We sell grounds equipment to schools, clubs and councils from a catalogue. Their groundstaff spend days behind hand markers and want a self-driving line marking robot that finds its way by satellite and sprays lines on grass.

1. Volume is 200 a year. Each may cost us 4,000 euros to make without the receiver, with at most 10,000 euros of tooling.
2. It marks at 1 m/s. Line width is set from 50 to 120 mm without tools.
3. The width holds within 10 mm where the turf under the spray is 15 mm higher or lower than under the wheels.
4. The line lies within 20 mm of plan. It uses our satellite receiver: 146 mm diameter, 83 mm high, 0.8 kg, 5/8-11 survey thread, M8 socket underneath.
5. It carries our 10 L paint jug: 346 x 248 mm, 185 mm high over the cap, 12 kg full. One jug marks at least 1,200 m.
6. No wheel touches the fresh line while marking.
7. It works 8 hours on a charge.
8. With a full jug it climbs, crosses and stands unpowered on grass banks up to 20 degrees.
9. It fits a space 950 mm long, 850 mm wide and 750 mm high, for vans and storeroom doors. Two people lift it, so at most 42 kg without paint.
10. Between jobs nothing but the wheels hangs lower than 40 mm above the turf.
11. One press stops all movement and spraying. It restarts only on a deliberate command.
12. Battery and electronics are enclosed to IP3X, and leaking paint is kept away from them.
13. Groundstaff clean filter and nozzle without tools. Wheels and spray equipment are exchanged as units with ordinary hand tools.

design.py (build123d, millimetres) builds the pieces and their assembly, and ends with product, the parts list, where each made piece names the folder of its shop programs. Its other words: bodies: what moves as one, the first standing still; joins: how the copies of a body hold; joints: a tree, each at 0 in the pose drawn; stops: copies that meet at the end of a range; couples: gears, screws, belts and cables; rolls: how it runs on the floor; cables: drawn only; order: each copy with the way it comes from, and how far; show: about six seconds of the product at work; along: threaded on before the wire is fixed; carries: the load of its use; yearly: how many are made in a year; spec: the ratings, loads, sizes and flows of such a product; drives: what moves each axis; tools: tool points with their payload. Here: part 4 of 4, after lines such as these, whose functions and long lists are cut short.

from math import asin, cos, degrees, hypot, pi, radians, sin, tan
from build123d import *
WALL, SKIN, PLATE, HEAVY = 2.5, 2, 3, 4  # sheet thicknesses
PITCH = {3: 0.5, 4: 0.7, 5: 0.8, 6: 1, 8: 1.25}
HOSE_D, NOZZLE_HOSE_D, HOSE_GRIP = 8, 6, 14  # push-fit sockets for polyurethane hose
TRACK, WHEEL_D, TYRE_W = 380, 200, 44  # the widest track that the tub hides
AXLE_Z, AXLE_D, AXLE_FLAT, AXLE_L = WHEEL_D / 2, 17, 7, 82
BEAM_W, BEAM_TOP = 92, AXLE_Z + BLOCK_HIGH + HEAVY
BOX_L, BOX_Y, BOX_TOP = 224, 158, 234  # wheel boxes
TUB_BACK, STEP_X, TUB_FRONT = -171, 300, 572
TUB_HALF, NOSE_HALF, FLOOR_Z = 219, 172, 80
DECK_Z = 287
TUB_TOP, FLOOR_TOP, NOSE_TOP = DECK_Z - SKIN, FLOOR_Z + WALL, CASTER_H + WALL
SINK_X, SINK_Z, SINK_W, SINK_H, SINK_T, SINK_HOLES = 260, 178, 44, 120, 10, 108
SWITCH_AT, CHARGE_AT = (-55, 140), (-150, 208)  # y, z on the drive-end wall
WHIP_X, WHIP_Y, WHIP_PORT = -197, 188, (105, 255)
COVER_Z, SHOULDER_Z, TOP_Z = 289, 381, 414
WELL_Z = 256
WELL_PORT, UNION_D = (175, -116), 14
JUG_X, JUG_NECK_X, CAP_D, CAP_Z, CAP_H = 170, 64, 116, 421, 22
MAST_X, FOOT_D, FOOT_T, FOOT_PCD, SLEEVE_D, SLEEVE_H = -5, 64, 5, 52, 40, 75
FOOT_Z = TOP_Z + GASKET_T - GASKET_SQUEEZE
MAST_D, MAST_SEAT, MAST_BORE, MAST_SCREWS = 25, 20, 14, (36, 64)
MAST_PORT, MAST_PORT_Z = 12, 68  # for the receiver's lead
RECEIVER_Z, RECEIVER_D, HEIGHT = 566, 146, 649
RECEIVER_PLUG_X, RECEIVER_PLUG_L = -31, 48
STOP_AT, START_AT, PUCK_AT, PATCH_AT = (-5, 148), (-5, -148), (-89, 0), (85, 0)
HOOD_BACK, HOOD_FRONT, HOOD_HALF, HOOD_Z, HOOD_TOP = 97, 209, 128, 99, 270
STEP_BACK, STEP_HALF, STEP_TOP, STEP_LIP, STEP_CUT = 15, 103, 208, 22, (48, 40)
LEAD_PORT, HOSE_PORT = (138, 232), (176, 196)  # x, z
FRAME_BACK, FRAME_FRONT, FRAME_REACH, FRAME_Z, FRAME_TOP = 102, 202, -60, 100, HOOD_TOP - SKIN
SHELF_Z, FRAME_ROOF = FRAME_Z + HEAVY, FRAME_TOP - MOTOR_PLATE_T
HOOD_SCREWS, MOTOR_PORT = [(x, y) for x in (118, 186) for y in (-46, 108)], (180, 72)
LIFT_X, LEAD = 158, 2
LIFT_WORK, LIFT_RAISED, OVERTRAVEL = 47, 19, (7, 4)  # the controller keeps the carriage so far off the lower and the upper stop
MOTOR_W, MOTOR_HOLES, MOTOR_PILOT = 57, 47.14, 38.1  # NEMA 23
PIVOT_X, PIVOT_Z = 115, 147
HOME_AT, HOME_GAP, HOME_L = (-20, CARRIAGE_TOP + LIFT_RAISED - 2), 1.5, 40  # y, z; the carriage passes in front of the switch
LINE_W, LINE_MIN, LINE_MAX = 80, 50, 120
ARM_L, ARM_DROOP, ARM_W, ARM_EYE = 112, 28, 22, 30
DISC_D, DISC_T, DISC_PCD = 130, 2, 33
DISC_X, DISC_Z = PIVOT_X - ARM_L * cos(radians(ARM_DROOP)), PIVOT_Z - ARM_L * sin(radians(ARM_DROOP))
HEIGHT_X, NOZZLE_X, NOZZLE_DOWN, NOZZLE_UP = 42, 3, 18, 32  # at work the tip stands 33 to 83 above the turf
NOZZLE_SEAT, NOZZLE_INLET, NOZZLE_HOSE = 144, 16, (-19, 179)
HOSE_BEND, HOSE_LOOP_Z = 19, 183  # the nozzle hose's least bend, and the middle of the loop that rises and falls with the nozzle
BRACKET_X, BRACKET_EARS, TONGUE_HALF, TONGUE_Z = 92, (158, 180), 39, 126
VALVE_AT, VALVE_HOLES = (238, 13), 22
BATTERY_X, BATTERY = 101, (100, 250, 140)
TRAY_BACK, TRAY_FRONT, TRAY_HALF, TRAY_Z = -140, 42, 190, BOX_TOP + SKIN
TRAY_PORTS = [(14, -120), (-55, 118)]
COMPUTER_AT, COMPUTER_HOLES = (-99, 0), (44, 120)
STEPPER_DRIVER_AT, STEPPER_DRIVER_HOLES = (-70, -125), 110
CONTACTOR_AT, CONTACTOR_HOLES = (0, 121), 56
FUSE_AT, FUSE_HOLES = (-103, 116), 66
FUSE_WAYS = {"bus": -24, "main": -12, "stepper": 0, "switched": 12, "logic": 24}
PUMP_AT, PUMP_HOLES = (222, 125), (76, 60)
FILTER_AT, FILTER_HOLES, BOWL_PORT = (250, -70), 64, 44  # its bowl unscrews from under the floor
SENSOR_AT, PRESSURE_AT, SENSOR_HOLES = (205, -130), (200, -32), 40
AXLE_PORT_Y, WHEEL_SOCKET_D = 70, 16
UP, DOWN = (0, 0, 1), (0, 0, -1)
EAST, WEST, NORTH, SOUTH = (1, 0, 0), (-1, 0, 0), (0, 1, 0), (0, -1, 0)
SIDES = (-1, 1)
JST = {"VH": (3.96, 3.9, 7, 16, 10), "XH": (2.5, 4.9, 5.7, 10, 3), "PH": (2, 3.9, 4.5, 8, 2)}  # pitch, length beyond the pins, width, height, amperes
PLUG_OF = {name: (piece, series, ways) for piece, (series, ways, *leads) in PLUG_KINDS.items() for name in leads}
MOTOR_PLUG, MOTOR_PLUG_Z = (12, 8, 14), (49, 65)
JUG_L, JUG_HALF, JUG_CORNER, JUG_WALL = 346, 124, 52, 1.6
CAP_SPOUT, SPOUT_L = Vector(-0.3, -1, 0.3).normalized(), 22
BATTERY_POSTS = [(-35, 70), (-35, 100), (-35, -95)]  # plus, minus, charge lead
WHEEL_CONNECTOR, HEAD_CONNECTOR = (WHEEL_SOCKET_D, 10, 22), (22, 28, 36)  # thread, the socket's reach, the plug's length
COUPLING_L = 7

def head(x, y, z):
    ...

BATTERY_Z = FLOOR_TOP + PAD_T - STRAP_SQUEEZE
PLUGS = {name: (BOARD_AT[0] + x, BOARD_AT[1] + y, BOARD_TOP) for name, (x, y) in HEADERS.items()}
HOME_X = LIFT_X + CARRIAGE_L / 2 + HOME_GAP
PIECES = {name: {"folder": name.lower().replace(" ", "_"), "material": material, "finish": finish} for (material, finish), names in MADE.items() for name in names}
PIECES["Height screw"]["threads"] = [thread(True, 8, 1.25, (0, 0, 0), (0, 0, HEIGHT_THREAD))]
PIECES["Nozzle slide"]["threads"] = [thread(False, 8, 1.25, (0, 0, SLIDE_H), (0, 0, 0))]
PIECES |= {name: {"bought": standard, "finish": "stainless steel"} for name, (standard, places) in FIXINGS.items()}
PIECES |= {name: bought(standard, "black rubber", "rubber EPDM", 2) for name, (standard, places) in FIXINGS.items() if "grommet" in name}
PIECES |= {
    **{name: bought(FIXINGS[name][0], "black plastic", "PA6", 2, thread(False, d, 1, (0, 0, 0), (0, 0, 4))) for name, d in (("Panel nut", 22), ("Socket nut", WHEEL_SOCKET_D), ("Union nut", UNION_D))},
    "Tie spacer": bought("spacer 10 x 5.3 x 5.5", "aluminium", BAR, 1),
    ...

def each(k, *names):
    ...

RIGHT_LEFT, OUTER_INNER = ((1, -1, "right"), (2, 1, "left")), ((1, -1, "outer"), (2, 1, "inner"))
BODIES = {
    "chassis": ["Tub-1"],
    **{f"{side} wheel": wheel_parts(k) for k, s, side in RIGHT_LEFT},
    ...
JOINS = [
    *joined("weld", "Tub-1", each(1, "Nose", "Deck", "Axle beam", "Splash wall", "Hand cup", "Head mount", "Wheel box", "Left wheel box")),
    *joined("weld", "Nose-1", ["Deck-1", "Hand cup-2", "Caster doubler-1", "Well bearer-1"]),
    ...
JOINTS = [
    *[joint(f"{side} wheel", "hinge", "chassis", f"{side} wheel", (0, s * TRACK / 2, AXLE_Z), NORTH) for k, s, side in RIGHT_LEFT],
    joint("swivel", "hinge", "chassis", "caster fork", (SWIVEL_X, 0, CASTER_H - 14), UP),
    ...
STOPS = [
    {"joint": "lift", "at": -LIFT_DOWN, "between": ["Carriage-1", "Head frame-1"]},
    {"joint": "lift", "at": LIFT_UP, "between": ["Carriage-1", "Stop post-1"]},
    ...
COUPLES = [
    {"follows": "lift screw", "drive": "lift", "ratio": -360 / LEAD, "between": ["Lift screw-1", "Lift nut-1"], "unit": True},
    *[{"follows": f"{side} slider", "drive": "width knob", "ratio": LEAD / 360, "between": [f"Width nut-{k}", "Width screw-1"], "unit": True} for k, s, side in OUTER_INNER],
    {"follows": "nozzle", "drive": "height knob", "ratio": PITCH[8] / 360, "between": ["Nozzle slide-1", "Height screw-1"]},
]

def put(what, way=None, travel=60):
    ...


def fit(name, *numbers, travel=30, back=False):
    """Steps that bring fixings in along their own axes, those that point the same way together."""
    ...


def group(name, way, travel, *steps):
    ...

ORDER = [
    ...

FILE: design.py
    *group("cover", UP, 80, put("Cover-1"), *group("doubler", DOWN, 140, put("Mast doubler-1"), *fit("Mast nut")), put("Jug well-1", DOWN, 140), put("Drain tube-1", DOWN, 20),
           put("Well union-1", UP, 180), *fit("Union nut"),
           put(["Stop switch-1", "Stop mushroom-1"], UP), put(each(1, "Start button", "Mobile aerial", "Tablet aerial"), UP), *fit("Panel nut", 1, 2, travel=45), *fit("Aerial nut"),
           put("Mast gasket-1", UP), put("Mast foot-1", UP), *fit("Mast screw"), *group("mast", UP, 70, put("Mast tube-1"), put("Mast ring-1", DOWN, 60)), put("Mast grommet-1", WEST, 20),
           put("Mast head-1", UP), put(each(1, "Receiver base", "Receiver bumper", "Radome", "Receiver cap", "Receiver lamp"), UP), *fit("Mast set screw"), put("Receiver plug-1", DOWN, 20)),
    *fit("Cover screw"), put(each(1, "Jug", "Jug cap", "Dip tube"), UP, 180),
]


# ---- Leads and hoses
# Rails. Battery 24 V (21 to 29.4), 30 A: battery, 30 A fuse, main switch, contactor input; 4 mm2 cores, return on the fuse block's bus bar.
#   Logic 24 V, 1 A: contactor input, 3 A fuse, controller, which passes it on to the computer and makes 5 V (0.5 A) and 3.3 V (0.3 A).
#   Switched 24 V, 27 A at most: contactor output to the wheel driver (2 x 11 A at peak torque and full speed) and, through a 5 A fuse each,
#   to the stepper driver (3 A) and the controller's pump and valve switches (2.2 A as the pump starts). Thin cores begin behind their own fuse.
#   The wheels' current passes no plug of the controller: its 10 A plugs carry 3.2 A at most, the return of both its rails.
# Hub motors with Hall sensors, encoders and brakes: wheel driver, through the hollow axles and a plug each; the driver brakes into the resistor
#   and takes its orders by CAN. Its brake outputs lift the brakes with 24 V (2 x 0.4 A) and then hold them off with 8 V (2 x 1 W):
#   without power they grip with 200 N, and 53 kg on 20 degrees pull 178 N.
# Lift motor and encoder: stepper driver, through the head's plug; its current is set for 600 N. Step, direction, enable and alarm: controller.
# Pump, valve and contactor coil: a MOSFET each on the controller, which sets the pump's speed by the pressure sensor to hold 3 bar.
# Home switch, liquid sensor, pressure sensor and start button: controller inputs.
# The stop button's first contact drops a self-holding relay, and with it the contactor: wheels, lift, pump and valve lose power, the brakes grip,
#   and the computer runs on. Its second contact breaks the wheel driver's enable. Only the start button picks the relay up again; the drivers then
#   charge through a resistor before the contactor closes. The controller reads the relay and the switched rail, and won't start on a welded contactor.
# The 1,008 Wh last 16 h at 62 W: 23 for electronics, coils and brakes, 8 for spraying half the time, 31 for driving on short turf. Long grass takes 100 to 125 W, for 8 to 10 h.
# Receiver (12 V and data) and aerials: computer. Charge socket: the battery's own protection board.

def lead(d, colour, *points):
    """A lead through (point, direction) pairs; a third entry names the body that carries the point."""
    return {"d": d, "finish": f"{colour} plastic", "through": [[body[0] if body else "chassis", list(point), list(way)] for point, way, *body in points]}


def plug_top(name):
    x, y, z = PLUGS[name]
    piece, series, ways = PLUG_OF[name]
    return x, y, z + JST[series][3]


def on_tray(unit, x, y, z):
    return unit[0] + x, unit[1] + y, TRAY_Z + z


def fuse(way, y):
    return on_tray(FUSE_AT, FUSE_WAYS[way], y, 28)


def arch(d, colour, start, end, height):
    """A lead that rises from one terminal, so high over the electronics plate, and comes down on another."""
    run = (end[0] - start[0], end[1] - start[1], 0)
    return lead(d, colour, (start, UP), (((start[0] + end[0]) / 2, (start[1] + end[1]) / 2, TRAY_Z + height), run), (end, DOWN))

def into_socket(dx, dz):
    """The back of the head's socket."""
    return (LEAD_PORT[0] + dx, 16 - TUB_HALF, LEAD_PORT[1] + dz), SOUTH


def from_plug(dx, dz):
    """The back of the head's plug."""
    return (LEAD_PORT[0] + dx, COUPLING_L - TUB_HALF - sum(HEAD_CONNECTOR[1:]), LEAD_PORT[1] + dz), SOUTH


def down_port(k, dx, dy):
    return [((TRAY_PORTS[k][0] + dx, TRAY_PORTS[k][1] + dy, z), DOWN) for z in (TRAY_Z + 12, BOX_TOP - 6)]


POSTS = [(BATTERY_X + x, y, BATTERY_Z + BATTERY[2] + 7) for x, y in BATTERY_POSTS]
SOCKETS = [on_tray(COMPUTER_AT, -14, y, 44) for y in (-40, -20, 0, 20, 40)]
DRIVER_X, DRIVER_Z, SWITCH_X = -56, BEAM_TOP + 16, TUB_BACK + 38
SPOUT = Vector(JUG_X + JUG_NECK_X, 0, CAP_Z + CAP_H + 7) + CAP_SPOUT * SPOUT_L
WHEEL_PLUG_X = HEAVY - BEAM_W / 2 + sum(WHEEL_CONNECTOR[1:]) - COUPLING_L
MAST_PORT_AT = FOOT_Z + MAST_SEAT + MAST_PORT_Z
CABLES = [
    # Power
    arch(4.5, "red", POSTS[0], fuse("main", -18), 104),
    arch(4.5, "black", POSTS[1], fuse("bus", -8), 118),
    lead(4.5, "red", (fuse("main", 18), UP), ((-87, 128, 298), (1, -0.2, 0)), *down_port(1, -4, 4), ((-95, 70, 168), SOUTH), ((-100, -15, 148), SOUTH), ((SWITCH_X, SWITCH_AT[0] + 4, SWITCH_AT[1] + 4), WEST)),
    lead(4.5, "red", (on_tray(CONTACTOR_AT, -11, 11, 52), UP), ((-31, 127, 309), (-1, -0.25, 0)), *down_port(1, 4, 4), ((-80, 70, 176), SOUTH), ((-88, -15, 144), SOUTH), ((SWITCH_X, SWITCH_AT[0] - 4, SWITCH_AT[1] - 4), WEST)),
    lead(4.5, "red", (on_tray(CONTACTOR_AT, 11, 11, 52), UP), ((-20, 122, 320), (-1, -0.3, 0)), *down_port(1, 4, -4), ((-70, 70, 184), SOUTH), ((-80, 30, 155), (0, -1, -0.5)), ((DRIVER_X, 5, DRIVER_Z), EAST)),
    lead(4.5, "black", (fuse("bus", 6), UP), ((-93, 117, 306), EAST), *down_port(1, -4, -4), ((-76, 66, 192), SOUTH), ((-82, 20, 163), (0, -1, -0.7)), ((DRIVER_X, -5, DRIVER_Z), EAST)),
    arch(4.5, "red", on_tray(CONTACTOR_AT, -11, 0, 52), fuse("logic", 18), 82),
    arch(4.5, "red", on_tray(CONTACTOR_AT, 9, 0, 52), fuse("switched", 18), 94),
    arch(4.5, "red", on_tray(CONTACTOR_AT, 14, 4, 52), fuse("stepper", 18), 104),
    arch(3, "red", fuse("logic", -18), plug_top("supply"), 66),
    arch(3, "black", fuse("bus", -15), plug_top("supply"), 74),
    arch(3, "red", fuse("switched", -18), plug_top("switched"), 60),
    arch(3, "red", fuse("stepper", -18), on_tray(STEPPER_DRIVER_AT, 34, 23, 42), 98),
    arch(3, "black", fuse("bus", -22), on_tray(STEPPER_DRIVER_AT, -34, 23, 42), 90),
    arch(3, "black", on_tray(CONTACTOR_AT, 0, -14, 50), plug_top("coil"), 70),
    lead(4.5, "black", ((TUB_BACK + 20, CHARGE_AT[0], CHARGE_AT[1] + 11), UP), ((-149, -151, 258), UP), ((-115, -152, 294), (1, 0, 0.1)), ((20, -130, 296), (1, 0.3, -0.2)), (POSTS[2], DOWN)),
    # Wheels
    *[lead(6, "black", ((0, s * (TRACK / 2 - AXLE_L), AXLE_Z), (0, -s, 0)), ((1, s * (AXLE_PORT_Y + 18), AXLE_Z), (0, -s, 0)), ((WHEEL_PLUG_X, s * AXLE_PORT_Y, AXLE_Z), WEST)) for s in SIDES],
    *[lead(6, "black", ((HEAVY - BEAM_W / 2 - 16, s * AXLE_PORT_Y, AXLE_Z), WEST), ((-82, s * 60, 121), (0, -0.4 * s, 1)), ((DRIVER_X, s * 48, DRIVER_Z), EAST)) for s in SIDES],
    lead(3, "grey", (plug_top("wheels"), UP), ((-15, -75, 297), (0.6, -1, 0)), *down_port(0, -3, 3), ((14, -88, 196), (0, 1, -0.4)), ((14, -55, BEAM_TOP + 38), DOWN)),
    lead(4, "white", ((SINK_X, WALL + 19 - TUB_HALF, SINK_Z + 36), NORTH), ((225, -168, 250), (-1, 0.1, 0.5)), ((160, -160, 272), (-1, 0, 0.1)), ((50, -138, 284), (-1, 0.3, 0)),
         *down_port(0, 3, -3), ((17, -95, 186), NORTH), ((16, -52, 182), NORTH), ((14, -35, BEAM_TOP + 38), DOWN)),
    # Head: from the electronics to the socket in the tub wall, and from the plug on
    arch(3, "grey", plug_top("stepper"), on_tray(STEPPER_DRIVER_AT, 24, 23, 42), 62),
    arch(3, "grey", plug_top("alarm"), on_tray(STEPPER_DRIVER_AT, -24, 23, 42), 76),
    lead(6, "black", (on_tray(STEPPER_DRIVER_AT, 0, 23, 42), UP), ((-20, -118, 320), (1, -0.2, 0)), ((112, -150, 258), (1, -0.6, -0.6)), into_socket(0, 4)),
    lead(3, "grey", (plug_top("home"), UP), ((70, -70, 290), (1, -1, 0)), ((128, -150, 244), (0.3, -1, -0.4)), into_socket(-3, -3)),
    lead(3, "black", (plug_top("valve"), UP), ((70, -90, 284), (1, -1, 0)), ((136, -158, 238), (0.3, -1, -0.4)), into_socket(3, -3)),
    *[lead(4, "black", from_plug(2.5 * s, 2.5), (head(162 + 2 * s, 68 + 2.5 * s, 236), (1, 0, 0.1)), *[(head(MOTOR_PORT[0], MOTOR_PORT[1] + 2.5 * s, height), UP) for height in (FRAME_ROOF - 4, HOOD_TOP + 6)],
           (head(214, 34, FRAME_TOP + z - 8), (0.5, -1, 0.5)), (head(LIFT_X + MOTOR_W / 2 + MOTOR_PLUG[2], 0, FRAME_TOP + z), WEST)) for s, z in zip(SIDES, MOTOR_PLUG_Z)],
    lead(3, "grey", from_plug(-2.5, -2.5), (head(160, 60, 228), (1, -0.2, 0)), (head(205, 45, 228), (1, -0.3, 0)), (head(240, 0, 218), SOUTH), (head(HOME_X + HOME_L + 2, *HOME_AT), WEST)),
    lead(3, "black", from_plug(2.5, -2.5), (head(165, 78, 226), (1, -0.2, 0)), (head(205, 62, 222), (1, -0.6, 0)), (head(*VALVE_AT, SHELF_Z + 68), DOWN)),
    # Wet bay
    lead(3, "grey", (plug_top("liquid"), UP), ((90, -90, 300), (1, -1, 0)), ((165, -146, 262), (1, 0, -0.5)), ((214, -146, 200), DOWN), ((SENSOR_AT[0] + 8, SENSOR_AT[1] - 5, FLOOR_TOP + 28), DOWN)),
    lead(3, "grey", (plug_top("pressure"), UP), ((70, -8, 288), EAST), ((135, -20, 248), (1, 0, -0.3)), ((172, -28, 243), (1, 0, -0.2)), ((*PRESSURE_AT, FLOOR_TOP + 70), DOWN)),
    lead(4, "black", (plug_top("pump"), UP), ((90, 95, 300), (1, 1, 0)), ((165, 146, 262), (1, 0, -0.5)), ((215, 125, 222), (0.2, -1, -0.8)), ((PUMP_AT[0], PUMP_AT[1] - 58, FLOOR_TOP + 80), DOWN)),
    # Cover: each lead lies in a loop, so that the cover lifts 150 to be unplugged
    lead(4, "black", ((*STOP_AT, TOP_Z - 40), DOWN), ((45, 185, 345), EAST), ((125, 140, 355), SOUTH), ((100, 55, 360), (-1, -0.6, 0)), ((40, 38, 325), (-0.7, 0, -1)), (plug_top("stop"), DOWN)),
    lead(4, "black", ((*START_AT, TOP_Z - 32), DOWN), ((45, -185, 350), EAST), ((130, -130, 355), NORTH), ((110, -10, 348), (-0.6, 1, -0.2)), ((40, 48, 312), (-0.7, 0.3, -1)), (plug_top("start"), DOWN)),
    arch(4, "grey", plug_top("computer"), on_tray(COMPUTER_AT, 15, -10, 44), 62),
    lead(3, "black", ((*PUCK_AT, TOP_Z - 14), DOWN), ((-70, -70, 366), SOUTH), ((-110, -150, 360), WEST), ((-150, -85, 350), NORTH), (SOCKETS[1], DOWN)),
    lead(3, "black", ((*PATCH_AT, TOP_Z - 14), DOWN), ((45, 60, 374), (-1, 1, 0)), ((-85, 175, 368), WEST), ((-145, 100, 358), SOUTH), (SOCKETS[3], DOWN)),
    lead(3, "black", ((MAST_X + RECEIVER_PLUG_X, 0, RECEIVER_Z - RECEIVER_PLUG_L), DOWN), ((MAST_X - 16, 0, MAST_PORT_AT), EAST), ((MAST_X - 7, 0, MAST_PORT_AT), EAST), ((MAST_X + 3, 0, MAST_PORT_AT - 12), DOWN),
         ((MAST_X, 0, TOP_Z - 12), DOWN), ((-12, -55, 376), SOUTH), ((-85, -185, 372), WEST), ((-160, -100, 366), NORTH), ((-128, -15, 336), (0.5, 0.5, -1)), (SOCKETS[2], DOWN)),
    *[lead(2, "black", ((WHIP_X, s * WHIP_Y, DECK_Z - 12), DOWN), ((-205, s * 160, 222), (0, -s, 0)), ((-198, s * 112, 244), (0.5, -0.5 * s, 0.7)), ((TUB_BACK - 6, s * WHIP_PORT[0], WHIP_PORT[1]), EAST),
           ((TUB_BACK + 8, s * WHIP_PORT[0], WHIP_PORT[1]), EAST), ((-141, s * 92, 280), (0.2, -0.5 * s, 1)), ((-125, s * 62, 302), (0.4, -s, 0)), (SOCKETS[2 + 2 * s], DOWN)) for s in SIDES],
    # Polyurethane paint hoses: jug, union in the well, liquid sensor, filter, pump, pressure sensor, valve, nozzle. The second lies in a loop like the cover's leads.
    lead(HOSE_D, "white", (SPOUT, CAP_SPOUT), ((206, -72, 460), (-0.45, -1, -0.15)), ((WELL_PORT[0], WELL_PORT[1] - 2, 405), DOWN), ((*WELL_PORT, WELL_Z + SKIN + 12), DOWN)),
    lead(HOSE_D, "white", ((*WELL_PORT, WELL_Z + SKIN - 20), DOWN), ((180, -80, 200), NORTH), ((225, 5, 205), EAST), ((268, -60, 215), SOUTH), ((228, -122, 195), (-1, -0.4, -0.6)),
         ((SENSOR_AT[0] - 9, SENSOR_AT[1], FLOOR_TOP + 40), DOWN)),
    lead(HOSE_D, "white", ((SENSOR_AT[0] + 24, SENSOR_AT[1], FLOOR_TOP + 16), EAST), ((268, -160, 122), (0, -0.6, 1)), ((258, -150, 158), (-0.2, 1, 0.5)), ((FILTER_AT[0], FILTER_AT[1] - 35, FLOOR_TOP + 82), NORTH)),
    lead(HOSE_D, "white", ((FILTER_AT[0], FILTER_AT[1] + 35, FLOOR_TOP + 82), NORTH), ((PUMP_AT[0] + 22, PUMP_AT[1] - 92, FLOOR_TOP + 38), NORTH)),
    lead(HOSE_D, "white", ((PUMP_AT[0] - 22, PUMP_AT[1] - 92, FLOOR_TOP + 38), SOUTH), ((PRESSURE_AT[0], PRESSURE_AT[1] + 22, FLOOR_TOP + 38), SOUTH)),
    lead(HOSE_D, "white", ((PRESSURE_AT[0], PRESSURE_AT[1] - 22, FLOOR_TOP + 38), SOUTH), ((178, -125, 160), (-0.1, -1, 0.7)), ((HOSE_PORT[0], 10 - TUB_HALF, HOSE_PORT[1]), SOUTH),
         (head(HOSE_PORT[0], HOOD_HALF + 4, HOSE_PORT[1]), SOUTH), (head(200, 84, 197), (1, -0.9, 0)), (head(228, 54, 184), (0.6, -0.7, -0.8)), (head(VALVE_AT[0], VALVE_AT[1] + 30, SHELF_Z + 36), DOWN)),
    lead(NOZZLE_HOSE_D, "white", (head(VALVE_AT[0], VALVE_AT[1] - 30, SHELF_Z + 36), UP), (head(222, -52, 190), (-0.6, -0.8, 0.9)), (head(200, -69, 220), (-1, -0.2, 0.8)), (head(150, -72, 246), WEST),
         (head(BRACKET_X + 4 + HOSE_BEND, NOZZLE_HOSE[0] - 4, NOZZLE_HOSE[1] + HOSE_BEND), (0, 0.4, -1), "carriage"), (head(BRACKET_X + 4, *NOZZLE_HOSE), WEST, "carriage"),
         (head(STEP_BACK + 9, NOZZLE_HOSE[0], NOZZLE_HOSE[1] - 7), WEST, "carriage"), (head(NOZZLE_X - HOSE_BEND, NOZZLE_HOSE[0], HOSE_LOOP_Z - HOSE_BEND), WEST, "nozzle"),
         (head(NOZZLE_X - 2 * HOSE_BEND, -14, HOSE_LOOP_Z), (0, 0.3, 1), "nozzle"), (head(NOZZLE_X - HOSE_BEND, -5, HOSE_LOOP_Z + HOSE_BEND), (1, 0.3, 0), "nozzle"),
         (head(NOZZLE_X, 0, HOSE_LOOP_Z), DOWN, "nozzle"), (head(NOZZLE_X, 0, NOZZLE_SEAT + NOZZLE_INLET), DOWN, "nozzle")),
]

FLOWS = [{"of": "water", "bar": bar, "in": list(inlet), "out": list(outlet), "bore": bore} for bar, bore, inlet, outlet in (
    (0, 4, (JUG_X + JUG_NECK_X, 0, WELL_Z + 12), SPOUT - CAP_SPOUT * 3),
    (0, 4, (*WELL_PORT, WELL_Z + SKIN + 9), (*WELL_PORT, WELL_Z + SKIN - 17)),
    (0, 4, (SENSOR_AT[0] - 9, SENSOR_AT[1], FLOOR_TOP + 37), (SENSOR_AT[0] + 21, SENSOR_AT[1], FLOOR_TOP + 16)),
    (0, 4, (FILTER_AT[0], FILTER_AT[1] - 32, FLOOR_TOP + 82), (FILTER_AT[0], FILTER_AT[1] + 32, FLOOR_TOP + 82)),
    (3, 4, (PRESSURE_AT[0], PRESSURE_AT[1] + 19, FLOOR_TOP + 38), (PRESSURE_AT[0], PRESSURE_AT[1] - 19, FLOOR_TOP + 38)),
    (3, 1, head(NOZZLE_X, 0, NOZZLE_SEAT + 12), head(NOZZLE_X, 0, NOZZLE_SEAT - 44)),
)]

# At work the lift goes on down after the discs touch, so that the arms float between their stops.
TOUCH = DISC_D / 2 - DISC_Z
FLOATING = ARM_DROOP - degrees(asin((PIVOT_Z - LIFT_WORK - DISC_D / 2) / ARM_L))
RUN = 800
DISC_TURN = degrees(RUN / (DISC_D / 2))

product = {
    "name": "Sports field line marking robot",
    "yearly": 200,
    "pieces": PIECES, "bodies": BODIES, "joins": JOINS, "joints": JOINTS, "stops": STOPS, "couples": COUPLES, "order": ORDER, "cables": CABLES,
    "drives": [
        *[{"joint": f"{side} wheel", "by": each(k, "Hub stator", "Hub rotor"), "rated": 10, "peak": 20, "speed": 573, "brake": True} for k, s, side in RIGHT_LEFT],
        {"joint": "lift", "by": ["Lift stator-1", "Lift rotor-1"], "rated": 300, "peak": 600, "speed": 20, "brake": False},
    ],
    "tools": [{"on": "Nozzle tip-1", "at": list(head(NOZZLE_X, 0, NOZZLE_SEAT - 46)), "payload_kg": 0},
              {"on": "Jug-1", "at": [JUG_X + JUG_L / 2, 0, WELL_Z + 75], "payload_kg": 12}],
    "rolls": {"along": [1, 0, 0], "wheels": [["right wheel", "Drive tyre-1"], ["left wheel", "Drive tyre-2"], ["caster wheel", "Caster tyre-1"]]},
    "carries": [{"on": ["Jug well-1"], "newtons": 120}],
    "show": [
        {"move": {"width knob": (100 - LINE_W) / 2 * 360 / LEAD, "height knob": 12 * 360 / PITCH[8]}, "seconds": 1},
        {"move": {"lift": TOUCH}, "seconds": 0.9},
        {"move": {"lift": -LIFT_WORK, "outer arm": FLOATING, "inner arm": FLOATING}, "seconds": 0.4},
        {"move": {"roll": RUN, "outer disc": DISC_TURN, "inner disc": DISC_TURN}, "seconds": 2, "steady": True},
        {"move": {"lift": TOUCH, "outer arm": 0, "inner arm": 0}, "seconds": 0.4},
        {"move": {"lift": LIFT_RAISED}, "seconds": 1.2},
        {"move": {"swivel": 90}, "seconds": 0.7},
    ],
    "spec": {"size": [None, None, HEIGHT], "grams": 41000, "volts": 24, "watts": 500, "run_hours": 8, "ip": 30, "flows": FLOWS},
}
